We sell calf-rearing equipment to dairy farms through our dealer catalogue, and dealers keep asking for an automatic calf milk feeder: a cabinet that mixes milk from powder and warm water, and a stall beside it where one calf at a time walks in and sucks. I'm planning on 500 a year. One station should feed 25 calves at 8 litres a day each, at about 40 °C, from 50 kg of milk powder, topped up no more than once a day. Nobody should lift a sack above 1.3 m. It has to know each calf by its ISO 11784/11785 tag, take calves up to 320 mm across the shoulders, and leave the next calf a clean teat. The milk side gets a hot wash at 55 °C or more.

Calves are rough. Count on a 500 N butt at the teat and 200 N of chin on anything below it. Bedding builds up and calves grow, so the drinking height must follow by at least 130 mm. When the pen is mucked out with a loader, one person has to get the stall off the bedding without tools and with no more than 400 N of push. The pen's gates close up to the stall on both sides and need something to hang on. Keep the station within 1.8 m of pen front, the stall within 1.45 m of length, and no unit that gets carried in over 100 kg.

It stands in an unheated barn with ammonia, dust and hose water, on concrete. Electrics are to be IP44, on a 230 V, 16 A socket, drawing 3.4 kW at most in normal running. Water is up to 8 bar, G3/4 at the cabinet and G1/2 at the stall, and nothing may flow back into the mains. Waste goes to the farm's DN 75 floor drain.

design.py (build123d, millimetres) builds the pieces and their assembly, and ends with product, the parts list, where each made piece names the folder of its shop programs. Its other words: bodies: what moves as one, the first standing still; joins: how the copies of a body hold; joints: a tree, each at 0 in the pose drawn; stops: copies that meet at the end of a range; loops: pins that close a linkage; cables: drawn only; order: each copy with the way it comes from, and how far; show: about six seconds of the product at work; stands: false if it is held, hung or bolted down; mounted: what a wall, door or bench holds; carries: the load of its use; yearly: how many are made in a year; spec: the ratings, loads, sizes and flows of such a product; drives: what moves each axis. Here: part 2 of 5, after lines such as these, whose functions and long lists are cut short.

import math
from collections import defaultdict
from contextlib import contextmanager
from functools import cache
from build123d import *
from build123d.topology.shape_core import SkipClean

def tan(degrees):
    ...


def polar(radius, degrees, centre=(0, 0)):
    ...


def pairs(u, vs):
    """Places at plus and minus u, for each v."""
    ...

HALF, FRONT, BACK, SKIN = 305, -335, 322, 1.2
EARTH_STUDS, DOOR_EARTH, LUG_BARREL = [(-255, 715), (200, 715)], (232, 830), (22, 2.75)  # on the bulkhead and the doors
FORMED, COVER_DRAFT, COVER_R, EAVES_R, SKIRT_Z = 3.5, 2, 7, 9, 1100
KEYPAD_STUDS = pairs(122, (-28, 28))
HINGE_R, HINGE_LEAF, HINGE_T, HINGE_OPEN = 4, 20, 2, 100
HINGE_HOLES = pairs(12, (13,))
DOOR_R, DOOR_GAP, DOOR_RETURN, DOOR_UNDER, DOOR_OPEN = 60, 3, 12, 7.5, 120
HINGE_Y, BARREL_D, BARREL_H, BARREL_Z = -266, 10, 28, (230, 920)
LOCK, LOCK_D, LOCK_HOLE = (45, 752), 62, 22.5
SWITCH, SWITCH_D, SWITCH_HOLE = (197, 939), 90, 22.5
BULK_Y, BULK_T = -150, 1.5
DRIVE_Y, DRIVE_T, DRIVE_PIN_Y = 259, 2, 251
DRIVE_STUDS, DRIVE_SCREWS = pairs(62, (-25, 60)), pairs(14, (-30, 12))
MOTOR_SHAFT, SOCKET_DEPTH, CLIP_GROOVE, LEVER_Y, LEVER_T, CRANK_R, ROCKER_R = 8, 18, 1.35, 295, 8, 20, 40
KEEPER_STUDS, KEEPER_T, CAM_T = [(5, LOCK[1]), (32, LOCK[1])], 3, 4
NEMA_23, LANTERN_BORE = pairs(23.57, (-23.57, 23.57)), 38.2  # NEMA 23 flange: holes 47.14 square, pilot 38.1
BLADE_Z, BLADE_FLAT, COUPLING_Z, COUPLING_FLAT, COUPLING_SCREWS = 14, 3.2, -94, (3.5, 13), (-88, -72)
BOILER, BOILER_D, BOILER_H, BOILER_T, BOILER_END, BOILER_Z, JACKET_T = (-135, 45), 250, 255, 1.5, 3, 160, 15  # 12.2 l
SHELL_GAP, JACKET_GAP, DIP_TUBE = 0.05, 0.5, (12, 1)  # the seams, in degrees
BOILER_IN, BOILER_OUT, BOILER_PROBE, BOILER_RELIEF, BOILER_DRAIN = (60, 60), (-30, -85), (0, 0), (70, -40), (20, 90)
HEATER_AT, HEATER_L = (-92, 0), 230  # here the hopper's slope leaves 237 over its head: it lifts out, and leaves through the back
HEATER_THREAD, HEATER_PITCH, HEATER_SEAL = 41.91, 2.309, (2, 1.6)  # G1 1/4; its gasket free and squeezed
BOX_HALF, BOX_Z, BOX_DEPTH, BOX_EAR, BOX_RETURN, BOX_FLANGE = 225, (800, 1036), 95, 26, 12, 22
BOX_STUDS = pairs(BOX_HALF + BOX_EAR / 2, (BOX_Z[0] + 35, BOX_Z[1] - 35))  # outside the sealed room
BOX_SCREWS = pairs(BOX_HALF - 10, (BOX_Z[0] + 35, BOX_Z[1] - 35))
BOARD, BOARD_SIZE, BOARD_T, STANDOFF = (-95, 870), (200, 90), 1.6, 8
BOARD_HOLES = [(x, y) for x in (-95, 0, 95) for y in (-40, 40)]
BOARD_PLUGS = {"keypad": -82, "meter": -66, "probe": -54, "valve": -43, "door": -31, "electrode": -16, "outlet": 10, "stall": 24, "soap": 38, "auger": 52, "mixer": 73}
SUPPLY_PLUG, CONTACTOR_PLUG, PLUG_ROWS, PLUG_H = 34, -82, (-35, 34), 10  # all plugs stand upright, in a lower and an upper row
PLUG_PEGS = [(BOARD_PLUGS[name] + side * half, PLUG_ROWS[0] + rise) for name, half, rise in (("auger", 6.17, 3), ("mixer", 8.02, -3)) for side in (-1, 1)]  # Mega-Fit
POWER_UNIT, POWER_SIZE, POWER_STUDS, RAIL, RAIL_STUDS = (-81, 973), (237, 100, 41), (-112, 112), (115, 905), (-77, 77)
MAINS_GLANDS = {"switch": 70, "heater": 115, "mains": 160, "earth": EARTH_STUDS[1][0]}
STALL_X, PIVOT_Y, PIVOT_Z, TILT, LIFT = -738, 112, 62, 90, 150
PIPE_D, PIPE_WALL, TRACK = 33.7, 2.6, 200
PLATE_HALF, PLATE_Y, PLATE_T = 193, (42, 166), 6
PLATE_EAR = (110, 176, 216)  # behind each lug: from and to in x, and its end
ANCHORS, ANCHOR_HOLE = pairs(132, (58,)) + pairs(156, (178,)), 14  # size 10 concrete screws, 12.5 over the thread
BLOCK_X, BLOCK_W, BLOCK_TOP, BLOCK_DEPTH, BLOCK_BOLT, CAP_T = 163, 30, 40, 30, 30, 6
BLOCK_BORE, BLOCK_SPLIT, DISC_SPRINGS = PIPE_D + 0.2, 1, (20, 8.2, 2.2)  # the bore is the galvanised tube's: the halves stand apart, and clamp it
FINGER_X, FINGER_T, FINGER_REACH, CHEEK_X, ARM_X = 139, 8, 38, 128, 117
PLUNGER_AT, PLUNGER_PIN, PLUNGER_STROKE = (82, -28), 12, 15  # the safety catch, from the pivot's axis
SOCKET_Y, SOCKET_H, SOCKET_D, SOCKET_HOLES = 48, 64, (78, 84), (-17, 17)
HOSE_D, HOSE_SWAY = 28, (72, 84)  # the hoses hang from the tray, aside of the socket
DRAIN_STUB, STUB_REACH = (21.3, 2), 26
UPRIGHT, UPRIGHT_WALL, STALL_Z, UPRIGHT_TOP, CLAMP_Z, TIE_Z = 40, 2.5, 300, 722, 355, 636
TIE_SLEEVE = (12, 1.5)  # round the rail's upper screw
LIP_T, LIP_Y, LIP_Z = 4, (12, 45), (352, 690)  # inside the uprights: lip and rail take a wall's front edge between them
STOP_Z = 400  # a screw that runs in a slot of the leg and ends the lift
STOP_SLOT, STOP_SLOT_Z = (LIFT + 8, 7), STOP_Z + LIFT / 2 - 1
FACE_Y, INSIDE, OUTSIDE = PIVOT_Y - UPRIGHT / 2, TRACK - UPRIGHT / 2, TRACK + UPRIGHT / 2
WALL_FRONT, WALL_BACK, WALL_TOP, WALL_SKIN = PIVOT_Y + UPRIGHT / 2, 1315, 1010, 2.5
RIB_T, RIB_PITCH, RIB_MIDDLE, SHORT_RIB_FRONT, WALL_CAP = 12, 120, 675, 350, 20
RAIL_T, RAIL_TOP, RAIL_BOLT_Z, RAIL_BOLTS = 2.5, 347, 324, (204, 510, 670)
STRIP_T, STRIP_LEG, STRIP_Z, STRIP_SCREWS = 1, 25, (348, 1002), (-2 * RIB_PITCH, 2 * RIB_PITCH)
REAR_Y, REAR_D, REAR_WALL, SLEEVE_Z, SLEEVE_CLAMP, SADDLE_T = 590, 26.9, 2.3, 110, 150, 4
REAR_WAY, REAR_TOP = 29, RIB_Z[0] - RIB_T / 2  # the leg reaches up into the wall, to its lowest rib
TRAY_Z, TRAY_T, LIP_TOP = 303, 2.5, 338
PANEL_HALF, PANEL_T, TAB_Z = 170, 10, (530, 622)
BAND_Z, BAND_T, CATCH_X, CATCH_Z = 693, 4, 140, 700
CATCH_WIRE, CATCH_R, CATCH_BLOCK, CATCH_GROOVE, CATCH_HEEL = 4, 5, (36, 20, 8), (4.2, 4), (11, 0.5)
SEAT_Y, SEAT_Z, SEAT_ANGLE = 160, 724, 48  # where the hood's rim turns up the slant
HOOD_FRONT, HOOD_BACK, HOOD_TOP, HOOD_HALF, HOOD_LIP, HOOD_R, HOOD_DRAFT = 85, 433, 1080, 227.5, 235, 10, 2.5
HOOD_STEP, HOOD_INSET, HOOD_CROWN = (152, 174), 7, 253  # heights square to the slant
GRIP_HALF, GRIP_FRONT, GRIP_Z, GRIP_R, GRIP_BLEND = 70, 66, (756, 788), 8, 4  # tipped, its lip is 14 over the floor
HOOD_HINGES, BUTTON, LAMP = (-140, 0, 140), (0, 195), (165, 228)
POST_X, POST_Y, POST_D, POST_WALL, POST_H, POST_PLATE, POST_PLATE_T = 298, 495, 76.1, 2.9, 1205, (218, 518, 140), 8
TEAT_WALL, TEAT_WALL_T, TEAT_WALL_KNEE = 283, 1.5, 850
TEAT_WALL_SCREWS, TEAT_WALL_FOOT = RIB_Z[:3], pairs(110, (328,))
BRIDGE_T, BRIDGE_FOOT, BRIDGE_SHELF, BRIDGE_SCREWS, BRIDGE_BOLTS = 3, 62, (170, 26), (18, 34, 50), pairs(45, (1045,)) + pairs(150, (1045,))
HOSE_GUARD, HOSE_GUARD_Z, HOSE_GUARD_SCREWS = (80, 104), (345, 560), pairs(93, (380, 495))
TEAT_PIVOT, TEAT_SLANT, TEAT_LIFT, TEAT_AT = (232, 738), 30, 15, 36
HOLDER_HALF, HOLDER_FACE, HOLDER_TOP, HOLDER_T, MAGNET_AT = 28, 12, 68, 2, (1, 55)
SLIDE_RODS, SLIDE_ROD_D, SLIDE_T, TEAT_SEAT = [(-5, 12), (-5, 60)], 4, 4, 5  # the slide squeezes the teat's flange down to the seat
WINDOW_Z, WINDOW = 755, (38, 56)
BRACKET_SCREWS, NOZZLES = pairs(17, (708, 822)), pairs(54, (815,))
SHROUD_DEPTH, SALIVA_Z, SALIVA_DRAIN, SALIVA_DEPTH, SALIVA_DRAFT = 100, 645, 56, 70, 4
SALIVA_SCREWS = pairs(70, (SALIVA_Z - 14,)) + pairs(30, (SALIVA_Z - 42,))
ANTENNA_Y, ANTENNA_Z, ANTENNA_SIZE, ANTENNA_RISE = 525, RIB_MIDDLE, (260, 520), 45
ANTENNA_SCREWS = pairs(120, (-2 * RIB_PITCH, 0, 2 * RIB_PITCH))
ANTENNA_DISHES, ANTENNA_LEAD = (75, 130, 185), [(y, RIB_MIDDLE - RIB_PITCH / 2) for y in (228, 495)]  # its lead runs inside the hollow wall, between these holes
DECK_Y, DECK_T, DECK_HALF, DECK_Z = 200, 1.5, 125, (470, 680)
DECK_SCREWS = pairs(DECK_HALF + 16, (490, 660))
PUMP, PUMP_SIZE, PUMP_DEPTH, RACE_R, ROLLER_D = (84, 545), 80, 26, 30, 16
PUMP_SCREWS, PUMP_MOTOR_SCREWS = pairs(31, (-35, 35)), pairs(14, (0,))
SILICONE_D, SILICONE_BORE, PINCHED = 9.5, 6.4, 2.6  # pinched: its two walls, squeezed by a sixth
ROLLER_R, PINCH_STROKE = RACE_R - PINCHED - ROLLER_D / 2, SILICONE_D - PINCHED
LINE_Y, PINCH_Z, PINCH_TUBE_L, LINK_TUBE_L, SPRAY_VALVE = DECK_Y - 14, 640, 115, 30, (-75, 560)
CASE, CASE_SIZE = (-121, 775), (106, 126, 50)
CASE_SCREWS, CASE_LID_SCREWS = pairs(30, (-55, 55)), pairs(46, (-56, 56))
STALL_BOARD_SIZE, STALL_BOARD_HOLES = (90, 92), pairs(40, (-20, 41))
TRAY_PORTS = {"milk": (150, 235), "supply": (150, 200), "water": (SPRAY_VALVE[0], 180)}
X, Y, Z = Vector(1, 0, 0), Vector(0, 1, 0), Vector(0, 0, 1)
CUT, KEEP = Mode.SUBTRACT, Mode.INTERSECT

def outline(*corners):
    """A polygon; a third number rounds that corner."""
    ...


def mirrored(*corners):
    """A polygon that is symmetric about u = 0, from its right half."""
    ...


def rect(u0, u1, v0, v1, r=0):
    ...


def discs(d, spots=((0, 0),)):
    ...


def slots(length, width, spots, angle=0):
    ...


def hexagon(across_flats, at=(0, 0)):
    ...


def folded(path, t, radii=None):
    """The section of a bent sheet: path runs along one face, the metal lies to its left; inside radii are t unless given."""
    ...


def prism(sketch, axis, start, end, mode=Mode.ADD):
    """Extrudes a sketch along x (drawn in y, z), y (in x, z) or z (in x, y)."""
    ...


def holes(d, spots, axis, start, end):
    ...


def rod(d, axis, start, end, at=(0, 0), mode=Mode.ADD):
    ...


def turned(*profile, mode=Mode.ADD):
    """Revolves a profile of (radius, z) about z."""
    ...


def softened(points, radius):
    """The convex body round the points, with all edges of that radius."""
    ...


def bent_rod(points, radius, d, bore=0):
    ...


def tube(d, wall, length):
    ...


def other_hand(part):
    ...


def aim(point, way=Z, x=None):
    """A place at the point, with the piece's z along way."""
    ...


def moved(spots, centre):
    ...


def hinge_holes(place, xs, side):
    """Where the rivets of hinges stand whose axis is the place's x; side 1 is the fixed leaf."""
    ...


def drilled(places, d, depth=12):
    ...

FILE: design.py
@cache
def make_boiler_top():
    with BuildPart() as p:
        rod(BOILER_D - 0.4, "z", 0, BOILER_END)
        holes(50.2, [HEATER_AT], "z", 0, BOILER_END)
        holes(10.1, [BOILER_IN, BOILER_OUT], "z", 0, BOILER_END)
        holes(10.5, [BOILER_PROBE], "z", 0, BOILER_END)
        holes(18, [BOILER_RELIEF], "z", 0, BOILER_END)
    return p.part


@cache
def make_heater_boss():
    r = HEATER_THREAD / 2
    with BuildPart() as p:
        turned((r + 0.3, -BOILER_END), (25, -BOILER_END), (25, 0), (27, 0), (27, 17.5), (26.5, 18), (r + 0.3, 18), (r, 17.7), (r, 0.3 - BOILER_END))
    return p.part


@cache
def make_dip_tube():
    return tube(*DIP_TUBE, BOILER_H - 25)


# ================================================================ Cabinet: control box
BOX_BACK = BULK_Y - SKIN
BOX_FRONT = BULK_Y - BOX_DEPTH
PLUG_Y = BULK_Y - STANDOFF - BOARD_T - PLUG_H  # where the leads leave the plugs
LEAD_Y = PLUG_Y - 30  # where they have turned down to the entry strip


def entry_slot(grow=0):
    return rect(BOARD_PLUGS["keypad"] - 8 - grow, BOARD_PLUGS["mixer"] + 8 + grow, -7 - grow, 7 + grow, 3)


@cache
def make_control_box():
    """Back, floor and roof in one; the two sides are welded in all round."""
    (low, high), end = BOX_Z, BOX_HALF + BOX_EAR
    path = [(BOX_FRONT, low + BOX_RETURN), (BOX_FRONT, low), (BULK_Y, low), (BULK_Y, high), (BOX_FRONT, high), (BOX_FRONT, high - BOX_RETURN)]
    with BuildPart() as p:
        prism(folded(path, SKIN), "x", -end, end)
        holes(6, BOX_STUDS, "y", BOX_BACK, BULK_Y)
        holes(4.2, moved(BOARD_HOLES, BOARD), "y", BOX_BACK, BULK_Y)
        holes(4, [(c[0] + x, c[1]) for c, xs in ((POWER_UNIT, POWER_STUDS), (RAIL, RAIL_STUDS)) for x in xs], "y", BOX_BACK, BULK_Y)
        prism(Pos(BOARD[0], LEAD_Y) * entry_slot(), "z", low, low + SKIN, CUT)
        holes(16.2, [(x, BULK_Y - 40) for x in MAINS_GLANDS.values()], "z", low, low + SKIN)
    return p.part


@cache
def make_control_box_side():
    """The right-hand side, z = 0 at half its height."""
    half = (BOX_Z[1] - BOX_Z[0]) / 2
    web, flange = half - SKIN - 0.1, half - BOX_RETURN - 0.2
    with BuildPart() as p:
        prism(outline((BOX_FRONT + 2 * SKIN, -web), (BOX_BACK, -web, SKIN), (BOX_BACK, web, SKIN), (BOX_FRONT + 2 * SKIN, web)), "x", BOX_HALF - SKIN, BOX_HALF)
        prism(folded([(BOX_HALF - BOX_FLANGE, BOX_FRONT), (BOX_HALF, BOX_FRONT), (BOX_HALF, BOX_FRONT + 10)], SKIN), "z", -flange, flange)
        holes(6.4, moved(BOX_SCREWS, (0, -BOX_Z[0] - half)), "y", BOX_FRONT, BOX_FRONT + SKIN)
    return p.part


@cache
def make_control_box_lid():
    with BuildPart() as p:
        prism(folded([(BOX_FRONT + 12, BOX_Z[1] + SKIN + 0.5), (BOX_FRONT - 2 - SKIN, BOX_Z[1] + SKIN + 0.5), (BOX_FRONT - 2 - SKIN, BOX_Z[0] - SKIN - 0.5), (BOX_FRONT + 12, BOX_Z[0] - SKIN - 0.5)], SKIN), "x", -BOX_HALF, BOX_HALF)
        holes(6, BOX_SCREWS, "y", BOX_FRONT - 4, BOX_FRONT)
    return p.part


@cache
def make_control_box_gasket():
    with BuildPart() as p:
        prism(rect(-BOX_HALF, BOX_HALF, BOX_Z[0] - 0.2, BOX_Z[1] + 0.2, 3), "y", BOX_FRONT - 2, BOX_FRONT + 1)
        prism(rect(BOX_FLANGE - BOX_HALF, BOX_HALF - BOX_FLANGE, BOX_Z[0] + BOX_RETURN, BOX_Z[1] - BOX_RETURN, 3), "y", BOX_FRONT - 2, BOX_FRONT + 1, CUT)
        holes(6, BOX_SCREWS, "y", BOX_FRONT - 2, BOX_FRONT + 1)
    return p.part


def bare_board(size, spots):
    with BuildPart() as p:
        prism(rect(-size[0] / 2, size[0] / 2, -size[1] / 2, size[1] / 2, 2), "z", 0, BOARD_T)
        holes(3.2, spots, "z", 0, BOARD_T)
    return p.part


@cache
def make_main_board():
    with BuildPart() as p:
        add(bare_board(BOARD_SIZE, BOARD_HOLES))
        holes(3, PLUG_PEGS, "z", 0, BOARD_T)
    return p.part


# ================================================================ Stall: base and pivot
LUG_Y = PIVOT_Y + BLOCK_DEPTH
BLOCK_BOLTS = [(BLOCK_X, PIVOT_Z + side * BLOCK_BOLT) for side in (-1, 1)]
STOP_HEAD = PIVOT_Z + FINGER_REACH
PLUNGER_SPOT = (PIVOT_Y + PLUNGER_AT[0], PIVOT_Z + PLUNGER_AT[1])
LEG_BOTTOM, LEG_TOP = PIVOT_Z - 36, TIE_Z - TIE_SLEEVE[0] / 2


@cache
def make_floor_plate():
    (front, back), (inner, outer, end) = PLATE_Y, PLATE_EAR
    with BuildPart() as p:
        prism(mirrored((PLATE_HALF, front, 8), (PLATE_HALF, back, 8), (outer, back, 6), (outer, end, 8), (inner, end, 8), (inner, back, 8)), "z", 0, PLATE_T)
        holes(SOCKET_D[0] + 2, [(0, SOCKET_Y)], "z", 0, PLATE_T)
        holes(ANCHOR_HOLE, ANCHORS, "z", 0, PLATE_T)
        prism(slots(44, 8, pairs(74, (front + 20,))), "z", 0, PLATE_T, CUT)
        prism(slots(30, 8, pairs(84, (front + 58,))), "z", 0, PLATE_T, CUT)
    return p.part


@cache
def make_pivot_lug():
    """The right-hand lug. Its head bridges to the cheek and stops the finger: 4.2 kN at full tilt and height."""
    outer, neck = BLOCK_X + BLOCK_W / 2 + 2, BLOCK_X - BLOCK_W / 2 + 1
    with BuildPart() as p:
        prism(outline((neck, PLATE_T), (outer, PLATE_T), (outer, STOP_HEAD + 16, 4), (CHEEK_X + 8, STOP_HEAD + 16, 4), (CHEEK_X, STOP_HEAD), (neck, STOP_HEAD, 1)), "y", 0, PLATE_T)
        holes(9, BLOCK_BOLTS, "y", 0, PLATE_T)
    return p.part


@cache
def make_pivot_cheek():
    """It braces the lug's head to the rear anchor; the safety catch screws into the right-hand one."""
    front, back = LUG_Y - 6, PLATE_EAR[2] - 5
    with BuildPart() as p:
        prism(outline((front, PLATE_T), (back, PLATE_T), (back, PLUNGER_SPOT[1] + 16, 8), (LUG_Y + PLATE_T + 6, STOP_HEAD), (front, STOP_HEAD)), "x", 0, FINGER_T)
        holes(20, [PLUNGER_SPOT], "x", 0, FINGER_T)  # M20 x 1.5
    return p.part


@cache
def make_pivot_block():
    """One half of a split bearing, which stands on the floor plate: the tube runs along x, y is up."""
    with BuildPart() as p:
        prism(rect(PLATE_T - PIVOT_Z, BLOCK_TOP, BLOCK_SPLIT / 2, BLOCK_DEPTH), "x", -BLOCK_W / 2, BLOCK_W / 2)
        holes(BLOCK_BORE, [(0, 0)], "x", -BLOCK_W / 2, BLOCK_W / 2)
        holes(8.5, [(0, -BLOCK_BOLT), (0, BLOCK_BOLT)], "z", 0, BLOCK_DEPTH)
    return p.part


@cache
def make_block_cover():
    with BuildPart() as p:
        prism(rect(-BLOCK_W / 2, BLOCK_W / 2, PLATE_T + 1 - PIVOT_Z, BLOCK_TOP + 1, 3), "z", 0, CAP_T)
        holes(9, [(0, -BLOCK_BOLT), (0, BLOCK_BOLT)], "z", 0, CAP_T)
    return p.part


@cache
def make_pivot_tube():
    end = TRACK - 6
    with BuildPart() as p:
        rod(PIPE_D, "x", -end, end)
        holes(PIPE_D - 2 * PIPE_WALL, [(0, 0)], "x", -end, end)
        holes(PIPE_D + 0.2, pairs(TRACK, (0,)), "z", -PIPE_D, PIPE_D)  # coped to the legs
    return p.part


@cache
def make_front_leg():
    with BuildPart() as p:
        add(tube(PIPE_D, PIPE_WALL, LEG_TOP - LEG_BOTTOM))
        holes(12, [(0, PIVOT_Z - LEG_BOTTOM)], "x", 0, -PIPE_D)  # vents the pivot tube in the zinc bath
        prism(slots(*STOP_SLOT, [(0, STOP_SLOT_Z - LEG_BOTTOM)], 90), "x", 0, -PIPE_D, CUT)
    return p.part


@cache
def make_stop_finger():
    with BuildPart() as p:
        prism(outline((-4, -8), (-4, -22), (24, PLATE_T - PIVOT_Z), (FINGER_REACH, PLATE_T - PIVOT_Z, 1), (FINGER_REACH, -20), (20, 8), (8, 8)), "x", 0, FINGER_T)
        holes(PIPE_D + 0.2, [(0, 0)], "x", 0, FINGER_T)
    return p.part


@cache
def make_catch_arm():  # a calf's butt, 425 N m less the stall's weight, puts 3 kN on the safety catch's pin in its eye
    reach, root, eye = math.hypot(*PLUNGER_AT), 23, 16
    with BuildPart() as p:
        prism(outline((0, -root), (reach + eye, -eye, eye - 2), (reach + eye, eye, eye - 2), (0, root)), "x", 0, FINGER_T)
        holes(PIPE_D + 0.2, [(0, 0)], "x", 0, FINGER_T)
        holes(PLUNGER_PIN + 0.8, [(reach, 0)], "x", 0, FINGER_T)
    return p.part


@cache
def make_drain_socket():
    """The capped socket of the DN 75 floor drain."""
    r, out = SOCKET_D[0] / 2, SOCKET_D[1] / 2
    with BuildPart() as p:
        turned((r - 1.4, 0), (r, 0), (r, 42), (out - 1, 44), (out - 1, 52), (out, 53), (out, SOCKET_H - 5), (out - 2, SOCKET_H - 3), (out - 2, SOCKET_H - 1), (out - 3, SOCKET_H),
               (0, SOCKET_H), (0, SOCKET_H - 4), (r - 4, SOCKET_H - 4), (r - 4, 12), (r - 1.4, 10))
        holes(HOSE_D + 2, [(x, 0) for x in SOCKET_HOLES], "z", SOCKET_H - 5, SOCKET_H)
    return p.part


@cache
def make_drain_stub():  # a line from above hangs in it, and a drain hose is clipped on below
    return tube(*DRAIN_STUB, 2 * STUB_REACH + TRAY_T)


# ================================================================ Stall: frame and walls
DRAINS = [(x + HOSE_SWAY[0], SOCKET_Y + HOSE_SWAY[1]) for x in SOCKET_HOLES]
TRAY_TOP, WALL_Z = TRAY_Z + TRAY_T, STALL_Z + RAIL_T
PANEL_Y = FACE_Y + 5
BAND_SCREWS = [(x + side * 7, CATCH_Z + 8) for x in (-CATCH_X, CATCH_X) for side in (-1, 1)]


def upright(side):
    h, inner = UPRIGHT / 2, UPRIGHT / 2 - UPRIGHT_WALL
    with BuildPart() as p:
        prism(rect(-h, h, -h, h, 4), "z", STALL_Z, UPRIGHT_TOP)
        prism(rect(-inner, inner, -inner, inner, 4 - UPRIGHT_WALL), "z", STALL_Z, UPRIGHT_TOP, CUT)
        holes(11, [(0, CLAMP_Z)], "y", -h, 0)
        holes(TIE_SLEEVE[0] + 0.1, [(0, TIE_Z)], "x", -h, h)
        holes(6.5, [(0, STOP_Z)], "x", 0, -side * h)
    return p.part


@cache
def make_left_upright():
    return upright(-1)


@cache
def make_right_upright():
    return upright(1)


@cache
def make_tie_sleeve():  # the screw clamps through it, and the leg stops under it
    return tube(*TIE_SLEEVE, UPRIGHT)


@cache
def make_wall_lip():
    with BuildPart() as p:
        prism(rect(*LIP_Y, *LIP_Z, 4), "x", 0, LIP_T)
    return p.part


@cache
def make_tray():
    b, inner = 2 * TRAY_T, INSIDE - 2 * TRAY_T
    with BuildPart() as p:
        prism(folded([(-INSIDE, RAIL_TOP), (-INSIDE, TRAY_Z), (INSIDE, TRAY_Z), (INSIDE, RAIL_TOP)], TRAY_T), "y", FACE_Y + b, TEAT_WALL - b)
        prism(folded([(FACE_Y, LIP_TOP), (FACE_Y, TRAY_Z), (TEAT_WALL, TRAY_Z), (TEAT_WALL, LIP_TOP + 2)], TRAY_T), "x", -inner, inner)
        prism(rect(-38, 38, LIP_TOP - 17, LIP_TOP + 1), "y", FACE_Y, FACE_Y + TRAY_T, CUT)
        prism(slots(112, 4, pairs(108, (LIP_TOP - 17,))), "y", FACE_Y, FACE_Y + TRAY_T, CUT)
        holes(9, [(RAIL_BOLTS[0], RAIL_BOLT_Z)], "x", -INSIDE, INSIDE)
        holes(5.5, TEAT_WALL_FOOT, "y", TEAT_WALL - TRAY_T, TEAT_WALL)
        holes(21.5, DRAINS + [TRAY_PORTS["water"]], "z", TRAY_Z, TRAY_TOP)
        holes(20, [TRAY_PORTS["milk"]], "z", TRAY_Z, TRAY_TOP)
        holes(16.5, [TRAY_PORTS["supply"]], "z", TRAY_Z, TRAY_TOP)
    return p.part


@cache
def make_top_bar():  # behind the band
    with BuildPart() as p:
        prism(rect(-INSIDE, INSIDE, BAND_Z + 1, UPRIGHT_TOP), "y", FACE_Y, PANEL_Y)
        holes(4, BAND_SCREWS, "y", FACE_Y, PANEL_Y)
    return p.part


@cache
def make_panel_tab():
    with BuildPart() as p:
        prism(outline((0, 0), (24, 0, 4), (24, TAB_Z[1] - TAB_Z[0], 4), (0, TAB_Z[1] - TAB_Z[0])), "y", -TRAY_T / 2, TRAY_T / 2)
    return p.part


@cache
def make_service_panel():
    with BuildPart() as p:
        prism(rect(-PANEL_HALF, PANEL_HALF, 0, UPRIGHT_TOP - 2 - TRAY_TOP, 3), "z", 0, PANEL_T)
    return p.part


@cache
def make_right_rail():
    out, back = OUTSIDE + RAIL_T, WALL_FRONT + 25
    with BuildPart() as p:
        prism(outline((FACE_Y + 4, STALL_Z + 2 * RAIL_T), (WALL_BACK, STALL_Z + 2 * RAIL_T), (WALL_BACK, RAIL_TOP, 3), (back, RAIL_TOP, 3), (back, BAND_Z - 1, 3), (FACE_Y + 4, BAND_Z - 1)), "x", OUTSIDE, out)
        prism(folded([(INSIDE + 5, STALL_Z), (out, STALL_Z), (out, STALL_Z + 10)], RAIL_T), "y", WALL_FRONT + 2, WALL_BACK)
        prism(rect(FACE_Y + 4, WALL_FRONT - 2, STALL_Z, STALL_Z + 10), "x", OUTSIDE, out)
        prism(slots(16, 4, [(WALL_FRONT, STALL_Z + 2)], 90), "x", OUTSIDE - 5, out, CUT)  # bend relief
        prism(rect(REAR_Y - 15, REAR_Y + 15, STALL_Z, STALL_Z + 2 * RAIL_T), "x", INSIDE, out, CUT)  # the rear leg passes the ledge
        holes(8.5, [(PIVOT_Y, TIE_Z)] + [(y, RAIL_BOLT_Z) for y in RAIL_BOLTS], "x", OUTSIDE, out)
    return p.part


@cache
def make_left_rail():
    return other_hand(make_right_rail())


def wall_outline(bottom=WALL_Z + RAIL_T, top=WALL_TOP):
    """A wall from the side, cut away under the hood."""
    return outline((WALL_FRONT, bottom), (WALL_BACK, bottom), (WALL_BACK, top), (seat_y(top, 4), top), (WALL_FRONT, seat_z(WALL_FRONT, 4)))


def wall_skin(pilots=(), ways=()):
    with BuildPart() as p:
        prism(wall_outline(), "x", 0, WALL_SKIN)
        holes(8.5, [(y, RAIL_BOLT_Z) for y in RAIL_BOLTS], "x", 0, WALL_SKIN)
        if pilots:
            holes(3.2, pilots, "x", 0, WALL_SKIN)
            holes(8, ways, "x", 0, WALL_SKIN)
    return p.part


@cache
def make_outer_skin():
    return wall_skin()


@cache
def make_inner_skin():
    strip = [(WALL_BACK - 13, sum(STRIP_Z) / 2 + z) for z in STRIP_SCREWS]
    return wall_skin([(TEAT_WALL - 14, z) for z in TEAT_WALL_SCREWS] + strip + moved(ANTENNA_SCREWS + COIL_SCREWS, (ANTENNA_Y, ANTENNA_Z)), ANTENNA_LEAD)


CORE_W = UPRIGHT - 2 * WALL_SKIN
COIL_SCREWS = [(-30, -RIB_PITCH), (-30, RIB_PITCH)]


def wall_rib(front):
    """A solid rib between the skins, with pilot holes for every screw that the wall takes."""
    screws = {TEAT_WALL - 14, WALL_BACK - 13, *[ANTENNA_Y + y for y, _ in ANTENNA_SCREWS + COIL_SCREWS]}
    with BuildPart() as p:
        prism(rect(0, CORE_W, -RIB_T / 2, RIB_T / 2), "y", front, WALL_BACK)
        holes(3.2, [(y, 0) for y in sorted(screws) if y > front], "x", 0, CORE_W)
    return p.part


@cache
def make_long_rib():
    return wall_rib(WALL_FRONT)


@cache
def make_short_rib():
    return wall_rib(SHORT_RIB_FRONT)


@cache
def make_wall_sill():  # solid where the rail's bolts pass
    with BuildPart() as p:
        prism(rect(0, CORE_W, WALL_Z, RAIL_TOP), "y", WALL_FRONT, WALL_BACK)
        holes(8.5, [(y, RAIL_BOLT_Z) for y in RAIL_BOLTS], "x", 0, CORE_W)
        holes(REAR_WAY, [(CORE_W / 2, REAR_Y)], "z", WALL_Z, RAIL_TOP)
    return p.part


@cache
def make_wall_cap():
    with BuildPart() as p:
        prism(rect(0, CORE_W, WALL_TOP - WALL_CAP, WALL_TOP), "y", seat_y(WALL_TOP, 4), WALL_BACK)
        holes(3.2, [(CORE_W / 2, BRIDGE_Y + y) for y in BRIDGE_SCREWS], "z", WALL_TOP - WALL_CAP, WALL_TOP)
    return p.part


def slant_trim_section():
    h = UPRIGHT / 2
    return [(-h, -13), (-h, 0), (h, 0), (h, -13), (h + 2, -13), (h + 2, 2), (-h - 2, 2), (-h - 2, -13)]


@cache
def make_slant_trim():
    with BuildPart() as p:
        prism(outline(*slant_trim_section()), "y", 0, SLANT_TRIM_L)
    return p.part


SLANT_TRIM_L = round((WALL_TOP - SEAT_Z) / math.sin(math.radians(SEAT_ANGLE))) - 4


@cache
def make_edge_strip():
    """Round a wall's rear edge; its screws are on the -x side."""
    h, length = UPRIGHT / 2 + STRIP_T, STRIP_Z[1] - STRIP_Z[0]
    with BuildPart() as p:
        prism(folded([(h, -STRIP_LEG), (h, 2 * STRIP_T), (-h, 2 * STRIP_T), (-h, -STRIP_LEG)], STRIP_T), "z", -length / 2, length / 2)
        holes(4.5, [(-13, z) for z in STRIP_SCREWS], "x", -h, 0)
    return p.part


@cache
def make_leg_saddle():
    """Under the right wall, about the rear leg's axis; z as in the stall."""
    inner, half = -UPRIGHT / 2 - SADDLE_T, (RAIL_BOLTS[2] - RAIL_BOLTS[1]) / 2
    with BuildPart() as p:
        prism(folded([(inner, RAIL_TOP), (inner, STALL_Z - SADDLE_T), (UPRIGHT / 2 + 2, STALL_Z - SADDLE_T)], SADDLE_T), "y", -half - 18, half + 18)
        holes(9, pairs(half, (RAIL_BOLT_Z,)), "x", inner, 0)
        holes(12, [(0, RAIL_BOLT_Z)], "x", inner, 0)  # vents the cross tie in the zinc bath
        holes(REAR_WAY, [(0, 0)], "z", STALL_Z - SADDLE_T, STALL_Z)
    return p.part


@cache
def make_cross_tie():  # joins the saddles, and so holds the walls together at the calf's neck
    return tube(REAR_D, REAR_WALL, 2 * (INSIDE - SADDLE_T))


@cache
def make_leg_sleeve():
    with BuildPart() as p:
        add(tube(PIPE_D, PIPE_WALL, STALL_Z - SADDLE_T - SLEEVE_Z))
        holes(9, [(0, SLEEVE_CLAMP - SLEEVE_Z)], "y", -PIPE_D, 0)
    return p.part


@cache
def make_rear_leg():
    return tube(REAR_D, REAR_WALL, REAR_TOP)


@cache
def make_band():
    out, front = OUTSIDE + RAIL_T + BAND_T, FACE_Y - BAND_T
    with BuildPart() as p:
        prism(folded([(-out, SEAT_Y), (-out, front), (out, front), (out, SEAT_Y)], BAND_T), "z", BAND_Z, SEAT_Z)
        prism(outline((SEAT_Y, SEAT_Z - 1), (SEAT_Y, BAND_Z), (seat_y(BAND_Z + 1), BAND_Z)), "x", -out, out, CUT)
        holes(4.5, BAND_SCREWS, "y", front, FACE_Y)
    return p.part


@cache
def make_catch_block():
    """z = 0 on the band. It stands on a heel behind its screws, so that they press it on the catch in the groove."""
    (length, high, t), (width, depth) = CATCH_BLOCK, CATCH_GROOVE
    with BuildPart() as p:
        prism(rect(-length / 2, length / 2, -6, high - 6, 3), "z", 0, t)
        prism(rect(-length, length, -width / 2, width / 2), "z", 0, depth, CUT)
        prism(rect(-length, length, -high, CATCH_HEEL[0]), "z", 0, CATCH_HEEL[1], CUT)
        holes(4.5, pairs(7, (8,)), "z", 0, t)
    return p.part


CATCH_PATH = [(-2, 0, 0), (-23, 0, 0), (-23, -14, 30.5), (0, -2.5, 30.5), (23, -14, 30.5), (23, 0, 0), (2, 0, 0)]


@cache
def make_hood_catch():
    return bent_rod(CATCH_PATH, CATCH_R, CATCH_WIRE)


@cache
def make_button_collar():
    with BuildPart() as p:
        turned((8.25, 0), (23, 0), (23, 8), (15, 28), (8.25, 28))
    return p.part


@cache
def make_post():
    return tube(POST_D, POST_WALL, POST_H - POST_PLATE_T - 4)


def post_anchors():
    inner, outer, half = POST_PLATE
    return [(x - POST_X, y) for x in (inner + 25, outer - 25) for y in (25 - half, half - 25)]


@cache
def make_post_plate():
    inner, outer, half = POST_PLATE
    with BuildPart() as p:
        prism(rect(inner - POST_X, outer - POST_X, -half, half, 8), "z", 0, POST_PLATE_T)
        holes(ANCHOR_HOLE, post_anchors(), "z", 0, POST_PLATE_T)
        holes(30, [(0, 0)], "z", 0, POST_PLATE_T)  # drains the post in the zinc bath
    return p.part


# ---------------------------------------------------------------- Hood
ON_SEAT = Pos(0, SEAT_Y, SEAT_Z) * Rot(SEAT_ANGLE, 0, 0)  # z = 0 on the hood's slanted rim; the hood leaves its tool along this z
HOOD_HINGE = Pos(0, HOOD_BACK + HINGE_R + 0.5, HOOD_TOP)
BRIDGE_Y = HOOD_BACK + HINGE_R + TEAT_WALL_T


def seat_z(y, height=0):
    """The z at y of the plane that lies so far above the slanted rim."""
    return SEAT_Z + (y - SEAT_Y) * tan(SEAT_ANGLE) + height / math.cos(math.radians(SEAT_ANGLE))


def seat_y(z, height=0):
    return SEAT_Y + (z - seat_z(SEAT_Y, height)) / tan(SEAT_ANGLE)


def hood_ring(height, front_in, side_in):
    """Four corners of the hood's core at a height above the slanted rim."""
    front, top = HOOD_FRONT + HOOD_R + front_in, HOOD_TOP - HOOD_R
    half = HOOD_HALF - HOOD_R - side_in - height * tan(HOOD_DRAFT)
    return [(side * half, y, z) for y, z in ((front, seat_z(front, height)), (seat_y(top, height), top)) for side in (-1, 1)]

@cache
def hood_form(inset):
    """The hood on its forming tool; inset = FORMED is the tool."""
    low, high = HOOD_STEP
    lift = FORMED - inset
    bend = SEAT_Y - lift * tan(SEAT_ANGLE / 2)
    grip = [(HOOD_FRONT + 20, SEAT_Z - 20), (GRIP_FRONT + GRIP_R, SEAT_Z - 20), (GRIP_FRONT + GRIP_R, GRIP_Z[0] - 2), (HOOD_FRONT + 20, GRIP_Z[1] + 16)]
    with BuildPart() as p:
        add(softened(hood_ring(-10, 0, 0) + hood_ring(low, 0, 0) + hood_ring(2 * high - low, 2 * HOOD_INSET, 2 * HOOD_INSET), HOOD_R - inset))
        add(softened(hood_ring(low - 20, HOOD_INSET, HOOD_INSET) + hood_ring(HOOD_CROWN - HOOD_R, HOOD_INSET, HOOD_INSET), HOOD_R - inset))
        add(softened([(side * (GRIP_HALF - GRIP_R - (z - SEAT_Z) * 0.04), y, z) for y, z in grip for side in (-1, 1)], GRIP_R - inset))
        fillet([e for e in p.edges(Select.NEW) if abs(e.center().Y - HOOD_FRONT - inset) < 0.01], GRIP_BLEND + inset)
        ledge = HOOD_TOP - 25 + lift
        base = outline((20, SEAT_Z + lift), (bend, SEAT_Z + lift), (seat_y(ledge, lift), ledge), (560, ledge), (640, 985), (200, 500), (20, 660))
        prism(base, "x", -300, 300)
    return p.part


def hood_edge():
    lip = HOOD_FRONT - 6
    return mirrored((GRIP_HALF + 3, GRIP_FRONT - 2, 8), (GRIP_HALF + 3, lip, 7), (HOOD_LIP, lip, 16), (HOOD_LIP, HOOD_BACK))


@cache
def make_hood():
    with BuildPart() as p:
        add(hood_form(0))
        add(hood_form(FORMED), mode=CUT)
        prism(hood_edge(), "z", SEAT_Z - 5, HOOD_TOP + 5, KEEP)
        holes(16.5, [BUTTON], "z", HOOD_TOP - 8, HOOD_TOP)
        holes(12.5, [LAMP], "z", HOOD_TOP - 8, HOOD_TOP)
        drilled(hinge_holes(HOOD_HINGE, HOOD_HINGES, -1), 4.1)
    return p.part


# ================================================================ Stall: teat unit, between the walls and from outside
CALF_FACE = TEAT_WALL + TEAT_WALL_T
HOLDER = Pos(0, *TEAT_PIVOT) * Rot(-TEAT_SLANT, 0, 0)  # y points along the teat, z up the holder
HOLDER_LIFTED = Pos(0, *TEAT_PIVOT) * Rot(TEAT_LIFT - TEAT_SLANT, 0, 0)
EAR_BACK, CHEEK = -12, HOLDER_HALF + 2
LIFT_STOP = tuple((HOLDER_LIFTED * Pos(0, EAR_BACK - 3, HOLDER_TOP - 8)).position)[1:]
REED_AT = tuple((HOLDER_LIFTED * Pos(0, *MAGNET_AT)).position)[1:]
REST_AT = (HOLDER * Pos(0, HOLDER_FACE, HOLDER_TOP)).position
TEAT_WINDOW = [(0, WINDOW_Z)]
SALIVA_PORT = (0, 455)


def teat_window():
    return slots(WINDOW[1], WINDOW[0], TEAT_WINDOW, 90)


@cache
def make_teat_wall():
    t, half, rear = TEAT_WALL_T, INSIDE - 2 * TEAT_WALL_T, HOOD_BACK + HINGE_R
    top = (rear, TEAT_WALL_KNEE + (rear - TEAT_WALL) * tan(SEAT_ANGLE))
    with BuildPart() as p:
        prism(folded([(rear, HOOD_TOP - 10), top, (TEAT_WALL, TEAT_WALL_KNEE), (TEAT_WALL, TRAY_Z + 8)], t), "x", -half, half)
        prism(folded([(INSIDE, TEAT_WALL - 26), (INSIDE, CALF_FACE), (-INSIDE, CALF_FACE), (-INSIDE, TEAT_WALL - 26)], t), "z", RAIL_TOP + 5, TEAT_WALL_KNEE - 38)
        for side in (-1, 1):
            prism(slots(10, 2, [(side * (half - 1), z) for z in (RAIL_TOP + 4, TEAT_WALL_KNEE - 37)]), "y", TEAT_WALL, CALF_FACE, CUT)  # bend reliefs
        prism(teat_window(), "y", TEAT_WALL, CALF_FACE, CUT)
        holes(5.5, TEAT_WALL_FOOT + BRACKET_SCREWS + SALIVA_SCREWS + HOSE_GUARD_SCREWS, "y", TEAT_WALL, CALF_FACE)
        holes(5, DECK_SCREWS, "y", TEAT_WALL, CALF_FACE)
        holes(4, moved(CASE_SCREWS, CASE), "y", TEAT_WALL, CALF_FACE)
        holes(10.5, NOZZLES, "y", TEAT_WALL, CALF_FACE)
        holes(28, [SALIVA_PORT], "y", TEAT_WALL, CALF_FACE)
        holes(4.5, [(TEAT_WALL - 14, z) for z in TEAT_WALL_SCREWS], "x", -INSIDE, INSIDE)
        holes(5.5, BRIDGE_BOLTS, "y", rear, BRIDGE_Y)
    return p.part


@cache
def make_hinge_bridge():
    """A channel across the walls' tops: it ties them together, and carries the hood's hinges and the teat wall's upper edge."""
    (half, shelf), y, foot = BRIDGE_SHELF, BRIDGE_Y, (BRIDGE_Y + BRIDGE_FOOT, WALL_TOP)
    with BuildPart() as p:
        prism(folded([(y + shelf, HOOD_TOP), (y, HOOD_TOP), (y, WALL_TOP), foot], BRIDGE_T), "x", -half, half)
        prism(folded([(y, HOOD_TOP - 4 * BRIDGE_T), (y, WALL_TOP), foot], BRIDGE_T), "x", 8 - OUTSIDE, OUTSIDE - 8)
        holes(5.5, BRIDGE_BOLTS, "y", y, y + BRIDGE_T)
        holes(4.5, moved(pairs(TRACK, BRIDGE_SCREWS), (0, y)), "z", WALL_TOP, WALL_TOP + BRIDGE_T)
        drilled(hinge_holes(HOOD_HINGE, HOOD_HINGES, 1), 4.1)
    return p.part


@cache
def make_hose_guard():
    """The ridge under the saliva bowl, which keeps the calf off the drain hose; y = 0 on the teat wall."""
    half, end = HOSE_GUARD
    with BuildPart() as p:
        prism(folded([(-end, 0), (-half, 0), (0, half), (half, 0), (end, 0)], SKIN, (SKIN, 3, SKIN)), "z", *HOSE_GUARD_Z)
        holes(5.5, HOSE_GUARD_SCREWS, "y", 0, SKIN)
    return p.part


@cache
def make_teat_bracket():
    t, out = HOLDER_T, CHEEK + HOLDER_T
    low, high, front = BRACKET_SCREWS[0][1] - 10, BRACKET_SCREWS[-1][1] + 10, TEAT_PIVOT[0] - 14
    with BuildPart() as p:
        prism(folded([(out, front), (out, TEAT_WALL), (-out, TEAT_WALL), (-out, front)], t), "z", low, high)
        prism(outline((front, low), (front + 35, low), (front, TEAT_PIVOT[1] - 12)), "x", -out, out, CUT)
        prism(teat_window(), "y", TEAT_WALL - t, TEAT_WALL, CUT)
        holes(5.5, BRACKET_SCREWS, "y", TEAT_WALL - t, TEAT_WALL)
        holes(6.1, [TEAT_PIVOT, LIFT_STOP], "x", -out, out)
        holes(8.2, [REED_AT], "x", 0, out)
    return p.part


@cache
def make_teat_holder():
    """About its pivot; the teat points along y."""
    t, h = HOLDER_T, HOLDER_HALF
    with BuildPart() as p:
        prism(folded([(h, EAR_BACK), (h, HOLDER_FACE), (-h, HOLDER_FACE), (-h, EAR_BACK)], t), "z", -9, HOLDER_TOP)
        holes(28.6, [(0, TEAT_AT)], "y", 0, HOLDER_FACE)
        holes(6.2, [(0, 0)], "x", -h, h)
        holes(5.2, [MAGNET_AT], "x", 0, h)
        holes(SLIDE_ROD_D + 0.1, SLIDE_RODS, "x", -h, h)
    return p.part


@cache
def make_slide_rod():
    with BuildPart() as p:
        rod(SLIDE_ROD_D, "z", -HOLDER_HALF, HOLDER_HALF)
    return p.part


PIN_GROOVE = (CHEEK + HOLDER_T + 0.2, CHEEK + HOLDER_T + 1)


@cache
def make_teat_pin():
    r, (half, far) = 3, PIN_GROOVE
    end = [(r, half), (2.5, half), (2.5, far), (r, far), (r, half + 2.5), (r - 0.5, half + 3), (0, half + 3)]  # DIN 6799 5
    with BuildPart() as p:
        turned(*[(x, -z) for x, z in end[::-1]], *end)
    return p.part


@cache
def make_teat_plug():
    """Along z into the teat: hose barb, neck for the slide, flange, cone."""
    with BuildPart() as p:
        turned((2.5, -30), (3.3, -30), (3.9, -25), (3.9, -14), (7, -12), (7, -4), (20, -4), (20, 0), (9.5, 0), (9.5, 12), (7.5, 16), (2.5, 16))
    return p.part


@cache
def make_teat_slide():
    """The quick release: a fork that is pushed down behind the plug, between its flange and two rods of the holder."""
    w = HOLDER_HALF - HOLDER_T - 0.3
    with BuildPart() as p:
        prism(mirrored((7.2, 7.2, 7), (7.2, -25), (9, -29), (w, -29, 2), (w, 28, 2), (11, 31, 3), (11, 46, 6)), "z", 0, SLIDE_T)
        holes(10, [(0, 36)], "z", 0, SLIDE_T)
    return p.part


SHROUD_BACK = [(38, 692), (72, 735), (72, 836)]  # its flat back, right half


@cache
def shroud_form(inset):
    """Along y from the teat wall; it widens toward the calf."""
    r, depth = 12, SHROUD_DEPTH + 25
    mouth = [(x + grow_x * depth, z + grow_z * depth) for (x, z), (grow_x, grow_z) in zip(SHROUD_BACK, ((0.55, -0.35), (0.86, 0.04), (0.86, 0.8)))]
    return softened([(side * x, y, z) for y, ring in ((r, SHROUD_BACK), (r + depth, mouth)) for x, z in ring for side in (-1, 1)], r - inset)


@cache
def make_shroud():
    with BuildPart() as p:
        add(shroud_form(0))
        add(shroud_form(3), mode=CUT)
        split(bisect_by=Plane.XZ.offset(-SHROUD_DEPTH))
        prism(teat_window(), "y", -1, 4, CUT)
        holes(5.5, BRACKET_SCREWS, "y", -1, 4)
        holes(10.5, NOZZLES, "y", -1, 4)
    return p.part


BOWL_BACK = CALF_FACE + 0.15  # the formed wall may come out so much thicker
ON_BOWL = Pos(0, BOWL_BACK, SALIVA_Z) * Rot(-SALIVA_DRAFT, 0, 0)  # the bowl leans by its draft, so that its back lies flat on the teat wall


@cache
def saliva_form(inset):
    """z = 0 at the rim, y = 0 at the rim's back; a V from the front."""
    r = 10
    back = r / math.cos(math.radians(SALIVA_DRAFT))
    rings = ((18, SALIVA_DRAIN + 18, r - SALIVA_DEPTH), (125, SALIVA_DRAIN + 72, 15))
    return softened([(side * half, y, z) for half, front, z in rings for y in (back - z * tan(SALIVA_DRAFT), front) for side in (-1, 1)], r - inset)


@cache
def make_saliva_bowl():
    with BuildPart() as p:
        add(saliva_form(0))
        add(saliva_form(3), mode=CUT)
        split(bisect_by=Plane.XY, keep=Keep.BOTTOM)
        holes(20.5, [(0, SALIVA_DRAIN)], "z", -SALIVA_DEPTH - 1, 4 - SALIVA_DEPTH)
        drilled([ON_BOWL.inverse() * aim((x, CALF_FACE, z), Y) for x, z in SALIVA_SCREWS], 5.5, 8)
    return p.part


@cache
def antenna_form(inset):
    """z = 0 on the wall, x toward the calf's entry: a wedge that narrows the stall at the head."""
    r, (w, h) = 8, [size / 2 - 28 for size in ANTENNA_SIZE]
    points = [(x, side * y, z) for x, y, z in ((-w, h, -2), (w, h, -2), (4 - w, h - 4, ANTENNA_RISE - r), (w - 1, h - 1, 4)) for side in (-1, 1)]
    with BuildPart() as p:
        add(softened(points, r - inset))
        prism(rect(-w - 70, w + 70, -h - 70, h + 70), "z", -20, 3 - inset)
    return p.part


def antenna_dishes():
    w = ANTENNA_SIZE[0] / 2 - 28
    lean = math.degrees(math.atan2(ANTENNA_RISE - 12, 2 * w - 5))
    return [Pos(4 - w, y, ANTENNA_RISE - 8) * Rot(0, lean, 0) * Pos(75, 0, 8) for y in ANTENNA_DISHES]


@cache
def make_neck_pad():
    w, h = [size / 2 for size in ANTENNA_SIZE]
    with BuildPart() as p:
        add(antenna_form(0))
        add(antenna_form(3), mode=CUT)
        prism(rect(-w, w, -h, h), "z", 0, 60, KEEP)
        holes(4.5, ANTENNA_SCREWS, "z", 0, 4)
    return p.part


@cache
def make_antenna_cover():
    with BuildPart() as p:
        add(make_neck_pad())
        drilled(antenna_dishes(), 20, 8)
    return p.part


# ================================================================ Stall: valve deck and hose pump
PINCH_SCREWS = pairs(16, (PINCH_Z,))
SPRAY_SCREWS = moved(pairs(24, (0,)), SPRAY_VALVE)


@cache
def make_valve_deck():
    t, foot = DECK_T, TEAT_WALL - DECK_T
    path = [(DECK_HALF + 28, foot), (DECK_HALF, foot), (DECK_HALF, DECK_Y), (-DECK_HALF, DECK_Y), (-DECK_HALF, foot), (-DECK_HALF - 28, foot)]
    with BuildPart() as p:
        prism(folded(path[::-1], t), "z", *DECK_Z)
        holes(6, DECK_SCREWS, "y", foot, TEAT_WALL)
        holes(5.4, moved(PUMP_SCREWS, PUMP) + SPRAY_SCREWS, "y", DECK_Y, DECK_Y + t)
        holes(3.4, moved(PUMP_MOTOR_SCREWS, PUMP) + PINCH_SCREWS, "y", DECK_Y, DECK_Y + t)
        holes(18.2, [PUMP], "y", DECK_Y, DECK_Y + t)
        holes(22.5, [(0, PINCH_Z)], "y", DECK_Y, DECK_Y + t)
    return p.part


HOSE_R, HOSE_AT = RACE_R - SILICONE_D / 2, DECK_Y - LINE_Y


@cache
def make_pump_housing():
    """z = 0 on the deck. The tube comes in and goes out toward -x, through two slots; its collars stop it creeping."""
    h = PUMP_SIZE / 2
    with BuildPart() as p:
        prism(rect(-h, h, -h, h, 7), "z", 0, PUMP_DEPTH)
        holes(2 * RACE_R, [(0, 0)], "z", 0, PUMP_DEPTH)
        for side in (-1, 1):
            prism(rect(-h - 1, 0, side * (RACE_R - SILICONE_D), side * RACE_R), "z", HOSE_AT - SILICONE_D / 2, PUMP_DEPTH, CUT)
        holes(4.3, PUMP_SCREWS, "z", 0, PUMP_DEPTH)
    return p.part


ROLLER_SPOTS, SPOOL = [polar(ROLLER_R, a) for a in (60, 180, 300)], (22, 7)  # the hub's diameter, half the track


@cache
def make_pump_rotor():
    """A spool, z = 0 in the tube's plane."""
    r, hub, half = 25, SPOOL[0] / 2, SPOOL[1]
    with BuildPart() as p:
        turned((3, -10.5), (r - 0.5, -10.5), (r, -10), (r, -half), (hub, -half), (hub, half), (r, half), (r, 10), (r - 0.5, 10.5), (3, 10.5))
        holes(5, ROLLER_SPOTS, "z", -11, 11)
        holes(4, [(0, 0)], "x", 0, hub + 1)
    return p.part


@cache
def make_pump_roller():
    r = ROLLER_D / 2
    with BuildPart() as p:
        turned((2.55, -6.8), (r - 0.5, -6.8), (r, -6.3), (r, 6.3), (r - 0.5, 6.8), (2.55, 6.8))
    return p.part


@cache
def make_pump_cover():
    h = PUMP_SIZE / 2
    with BuildPart() as p:
        prism(rect(-h, h, -h, h, 7), "z", 0, 3)
        holes(4.5, PUMP_SCREWS, "z", 0, 3)
    return p.part


@cache
def make_stall_board():
    return bare_board(STALL_BOARD_SIZE, STALL_BOARD_HOLES)


# ================================================================ Standard parts, to their sizes
HEX = {3: (5.5, 2, 2.4), 4: (7, 2.8, 3.2), 5: (8, 3.5, 4.7), 6: (10, 4, 5.2), 8: (13, 5.3, 6.8), 10: (16, 6.4, 8.4)}  # across flats, bolt head, nut


def stack(*steps, bore=0):
    """Cylinders along z: (diameter, from, to)."""
    with BuildPart() as p:
        for d, start, end in steps:
            rod(d, "z", start, end)
        if bore:
            holes(bore, [(0, 0)], "z", -999, 999)
    return p.part


@cache
def hex_bolt(d, length):
    with BuildPart() as p:
        prism(hexagon(HEX[d][0]), "z", 0, HEX[d][1])
        rod(d, "z", -length, 0)
    return p.part


@cache
def cap_screw(d, length):
    with BuildPart() as p:
        add(stack((HEX[d][0], 0, d), (d, -length, 0)))
        prism(hexagon(0.8 * d), "z", d / 2, d, CUT)
    return p.part


@cache
def button_screw(d, length):
    head, high = {3: 5.7, 4: 7.6, 5: 9.5, 6: 10.5, 8: 14}[d], 0.55 * d
    with BuildPart() as p:
        turned((0, -length), (d / 2, -length), (d / 2, 0), (head / 2, 0), (head / 2, 0.15 * high), (0.38 * head, 0.7 * high), (0.2 * head, high), (0, high))
        prism(hexagon(0.6 * d), "z", 0.1 * d, high, CUT)
    return p.part


@cache
def tapping_screw(d, length):
    with BuildPart() as p:
        turned((0, -length), (0.1 * d, -length), (d / 2, 0.8 * d - length), (d / 2, 0), (0.95 * d, 0), (0.95 * d, 0.48 * d), (0.6 * d, 0.83 * d), (0, 0.83 * d))
    return p.part


@cache
def nut(d, across=None, high=None):
    with BuildPart() as p:
        prism(hexagon(across or HEX[d][0]), "z", 0, high or HEX[d][2])
        holes(d, [(0, 0)], "z", 0, 20)
    return p.part


@cache
def self_locking_nut(d):
    with BuildPart() as p:
        add(nut(d))
        add(ring(0.94 * HEX[d][0], d, HEX[d][2], HEX[d][2] + {4: 1.8, 5: 1.5, 8: 2.4}[d]))
    return p.part


@cache
def dome_nut():
    with BuildPart() as p:
        prism(hexagon(10), "z", 0, 4.8)
        turned((0, 4.8), (4.75, 4.8), (4.75, 12, 4.5), (0, 12))
        holes(6, [(0, 0)], "z", 0, 7.2)
    return p.part


@cache
def rivet(grip):
    with BuildPart() as p:
        head = [(3.5, 0), (2.4, 1.7), (0, 2.4)]
        turned(*[(r, -grip - z) for r, z in head[::-1]], (2, -grip), (2, 0), *head)
    return p.part


@cache
def ring(outside, bore, start, end):
    return stack((outside, start, end), bore=bore)


@cache
def pin(d, start, end):
    return stack((d, start, end))


@cache
def clinch_nut(d):
    return stack((d + 1.4, -0.9, 0), ({4: 7.9, 5: 8.7}[d], 0, 2), bore=d)


@cache
def e_clip(groove, outside, t):
    with BuildPart() as p:
        add(ring(outside, groove, 0, t))
        prism(rect(-0.42 * groove, 0.42 * groove, -outside, 0), "z", 0, t, CUT)
    return p.part


@cache
def gland():
    with BuildPart() as p:
        add(stack((16, -8, 0), (15.2, 3.5, 25), (21.2, 5.5, 20)))
        prism(hexagon(19), "z", 0, 3.5)
        holes(10, [(0, 0)], "z", -8, 25)
    return p.part


@cache
def grommet(hole, t, bore):
    """z = 0 to -t in the sheet."""
    return stack((hole + 5, 0, 2), (hole, -t, 0), (hole + 2.5, -t - 1.5, -t), bore=bore)


@cache
def earth_lug():
    reach, high = LUG_BARREL
    with BuildPart() as p:
        add(ring(10, 5.3, 0, 1))
        prism(rect(4, 12, -2.5, 2.5), "z", 0, 1)
        rod(2 * high - 0.3, "x", 10, reach, (0, high))
    return p.part


@cache
def hose_clip(d):
    with BuildPart() as p:
        add(ring(d + 1.5, d, 0, 9))
        rod(8, "x", -9, 9, (d / 2 + 4.2, 4.5))
    return p.part


@cache
def wing_nut():
    with BuildPart() as p:
        turned((0, 0), (5, 0), (4, 6.5), (0, 6.5))
        for side in (-1, 1):
            prism(outline((side * 3.5, 2.3), (side * 4.6, 2.3), (side * 12.5, 11.5), (side * 8.5, 13), (side * 3.5, 6.5)), "y", -1, 1)
        holes(5, [(0, 0)], "z", 0, 13)
    return p.part


@cache
def o_ring(bore, cord):
    with BuildPart() as p:
        Torus((bore + cord) / 2, cord / 2)
    return p.part


@cache
def drain_plug():
    with BuildPart() as p:
        prism(hexagon(24), "z", 0, 8)
        rod(20.96, "z", -12, 0)
    return p.part


@cache
def tube_cap(d, wall):
    r = d / 2 - wall + 0.72  # squeezed into the tube
    with BuildPart() as p:
        turned((0, 0), (d / 2 - 1, 0), (d / 2, 1), (d / 2, 4), (r, 4), (r, 14), (r - 2, 16), (r - 6, 16), (r - 6, 4), (0, 4))
    return p.part


@cache
def anchor(plate):
    with BuildPart() as p:
        prism(hexagon(15), "z", 2, 9)
        add(stack((21, 0, 2), (12.5, -plate, 0)))
    return p.part


# ================================================================ Bought units, by their outsides
@cache
def hinge_leaf(side, stop):
    """A torque hinge: z = 0 on the work, the tight pin along x; side 1 is the fixed leaf, whose lugs meet the moving side at z = stop."""
    knuckles = [(-20, -8), (8, 20)] if side > 0 else [(-7.8, 7.8)]
    root = side * (HINGE_R + 0.3 if side > 0 or stop else 8.5)
    with BuildPart() as p:
        prism(outline((-20, root), (20, root), (20, side * HINGE_LEAF, 3), (-20, side * HINGE_LEAF, 3)), "z", 0, HINGE_T)
        for a, b in knuckles:
            rod(2 * HINGE_R, "x", a, b, (0, HINGE_R))
            prism(rect(0, side * 9, 0, HINGE_T), "x", a, b)
            if side > 0:
                prism(Pos(0, HINGE_R) * Rot(0, 0, -HINGE_OPEN) * rect(-7, 0, stop - HINGE_R, 2), "x", a, b)
        if side > 0:
            rod(4, "x", -8, 8, (0, HINGE_R))
        else:
            holes(3.96, [(0, HINGE_R)], "x", -8, 8)
        holes(4.1, [(u, side * v) for u, v in HINGE_HOLES], "z", 0, HINGE_T)
    return p.part


@cache
def door_hinge(half, side):
    """A weld-on lift-off hinge: its pin half has a lug that the door meets. Drawn for the right door."""
    r = BARREL_D / 2
    opened = Rot(0, 0, DOOR_OPEN)
    with BuildPart() as p:
        if half == "pin":
            turned((0, -BARREL_H), (r - 1, -BARREL_H), (r, 1 - BARREL_H), (r, 0), (2.45, 0), (2.45, 17.5), (1.95, 18), (0, 18))
            prism(rect(-r, 2 - r, 0, 11), "z", 2 - BARREL_H, 0)
            prism(opened * rect(-r, -1, -8.5, 0), "z", -12, -0.5)
        else:
            turned((0, 20), (2.5, 20), (2.5, 0), (r, 0), (r, BARREL_H - 1), (r - 1, BARREL_H), (0, BARREL_H))
            prism(rect(-r, 2 - r, -9, 0), "z", 0.5, BARREL_H - 2)
    return p.part if side > 0 else other_hand(p.part)


@cache
def keypad():
    with BuildPart() as p:
        prism(rect(-132, 132, -36, 36, 4), "z", 0, HINGE_T)
        prism(rect(-105, 105, -10, 22, 2), "z", -30, 0)
        prism(rect(-100, 0, -16, 18, 1), "z", 1.4, HINGE_T, CUT)
        prism(discs(13, [(x, y) for x in (24, 46, 68, 90) for y in (-12, 12)]), "z", 1.6, HINGE_T, CUT)
        prism(discs(4, KEYPAD_STUDS), "z", -10, 0)
    return p.part


@cache
def lock_housing():
    r = LOCK_D / 2
    with BuildPart() as p:
        turned((6, -15), (11, -15), (11, 0), (r, 0), (r, 3), (r - 4, 6, 2), (r - 8, 6, 2), (r - 13, 2), (6, 2))
    return p.part


CAM_DEPTH = DOOR_RETURN + SKIN + KEEPER_T + 0.7
CAM_SQUARE = CAM_DEPTH + CAM_T - 0.2


@cache
def lock_knob():
    with BuildPart() as p:
        add(stack((30, 2.1, 5), (11.8, -CAM_DEPTH, 2.1)))
        prism(slots(32, 8, [(0, 0)], 90), "z", 5, 14)
        prism(rect(-1, 1, -4, 4), "z", 6, 14, CUT)  # the key's slot
        prism(rect(-4, 4, -4, 4), "z", -CAM_SQUARE, -CAM_DEPTH)
        holes(5, [(0, 0)], "z", -CAM_SQUARE, -5)
    return p.part


@cache
def switch_bezel():
    r = SWITCH_D / 2
    with BuildPart() as p:
        turned((4, -14), (11, -14), (11, 0), (r, 0), (r, 3), (r - 3, 6, 2), (r - 12, 6), (r - 12, 2), (4, 2))
    return p.part


@cache
def switch_knob():
    with BuildPart() as p:
        turned((0, -14), (3.9, -14), (3.9, 2.1), (32, 2.1), (32, 11, 2), (27, 11), (25, 6), (0, 6))
        prism(slots(60, 11, [(0, 0)], 90), "z", 6, 18)
    return p.part


@cache
def switch_block():
    with BuildPart() as p:
        prism(rect(-32, 32, -32, 32, 4), "z", -60, -SKIN)  # a sealed housing, as the doors have vent slots
        holes(22, [(0, 0)], "z", -17, 0)
    return p.part


WORM_BOX, MOTOR_CAN = 30, 140


@cache
def auger_motor():
    """z = 0 on its bracket, z along the output shaft; the motor hangs down along +y."""
    with BuildPart() as p:
        prism(rect(-21, 21, -20, 40, 4), "z", 0, WORM_BOX)
        rod(52, "y", 42, MOTOR_CAN, (0, WORM_BOX / 2))
        rod(28, "y", 38, 42, (0, WORM_BOX / 2))
        holes(MOTOR_SHAFT + 0.1, [(0, 0)], "z", 0, WORM_BOX)
        holes(4, [(x, -z) for x, z in DRIVE_SCREWS], "z", 0, 10)
    return p.part


@cache
def auger_motor_shaft():
    face = DRIVE_Y + DRIVE_T
    with BuildPart() as p:
        rod(MOTOR_SHAFT - 0.02, "z", DRIVE_Y - 18 - face, LEVER_Y + LEVER_T - face)
        holes(3, [(0, y - face) for y in (DRIVE_PIN_Y, LEVER_Y + LEVER_T / 2)], "y", -5, 5)
    return p.part


@cache
def rod_end():
    """DIN ISO 12240-4, M6; the shank runs along x."""
    with BuildPart() as p:
        rod(20, "z", -3.4, 3.4)
        rod(10, "x", 9, 30)
        holes(6, [(0, 0)], "x", 16, 30)
        Sphere(6.4, mode=CUT)
    return p.part


@cache
def rod_end_ball():
    with BuildPart() as p:
        Sphere(6.35)
        prism(rect(-7, 7, -7, 7), "z", -4.5, 4.5, KEEP)
        holes(6.05, [(0, 0)], "z", -5, 5)
    return p.part


@cache
def mixer_motor():
    with BuildPart() as p:
        prism(rect(-28.5, 28.5, -28.5, 28.5, 4), "z", -5, 0)
        add(stack((38.1, 0, 1.6), (56, -100, -5)))
        holes(5, NEMA_23, "z", -5, 0)
        holes(8.1, [(0, 0)], "z", -85, 2)
        holes(30, [(0, 0)], "z", -75, -15)
    return p.part


@cache
def mixer_motor_rotor():
    with BuildPart() as p:
        add(stack((7.98, -84, 22), (29, -74, -16)))
        prism(rect(3.5, 5, -5, 5), "z", 6, 22, CUT)
    return p.part


@cache
def coupling():
    with BuildPart() as p:
        add(stack((20, 0, 11), (16, 11, 17), (20, 17, 28), bore=8))
        holes(4, [(0, z - COUPLING_Z) for z in COUPLING_SCREWS], "x", 0, 10)
    return p.part


@cache
def electrode(length):
    return stack((4, -length, -18), (8, -18, 0), (12, 0, 22))
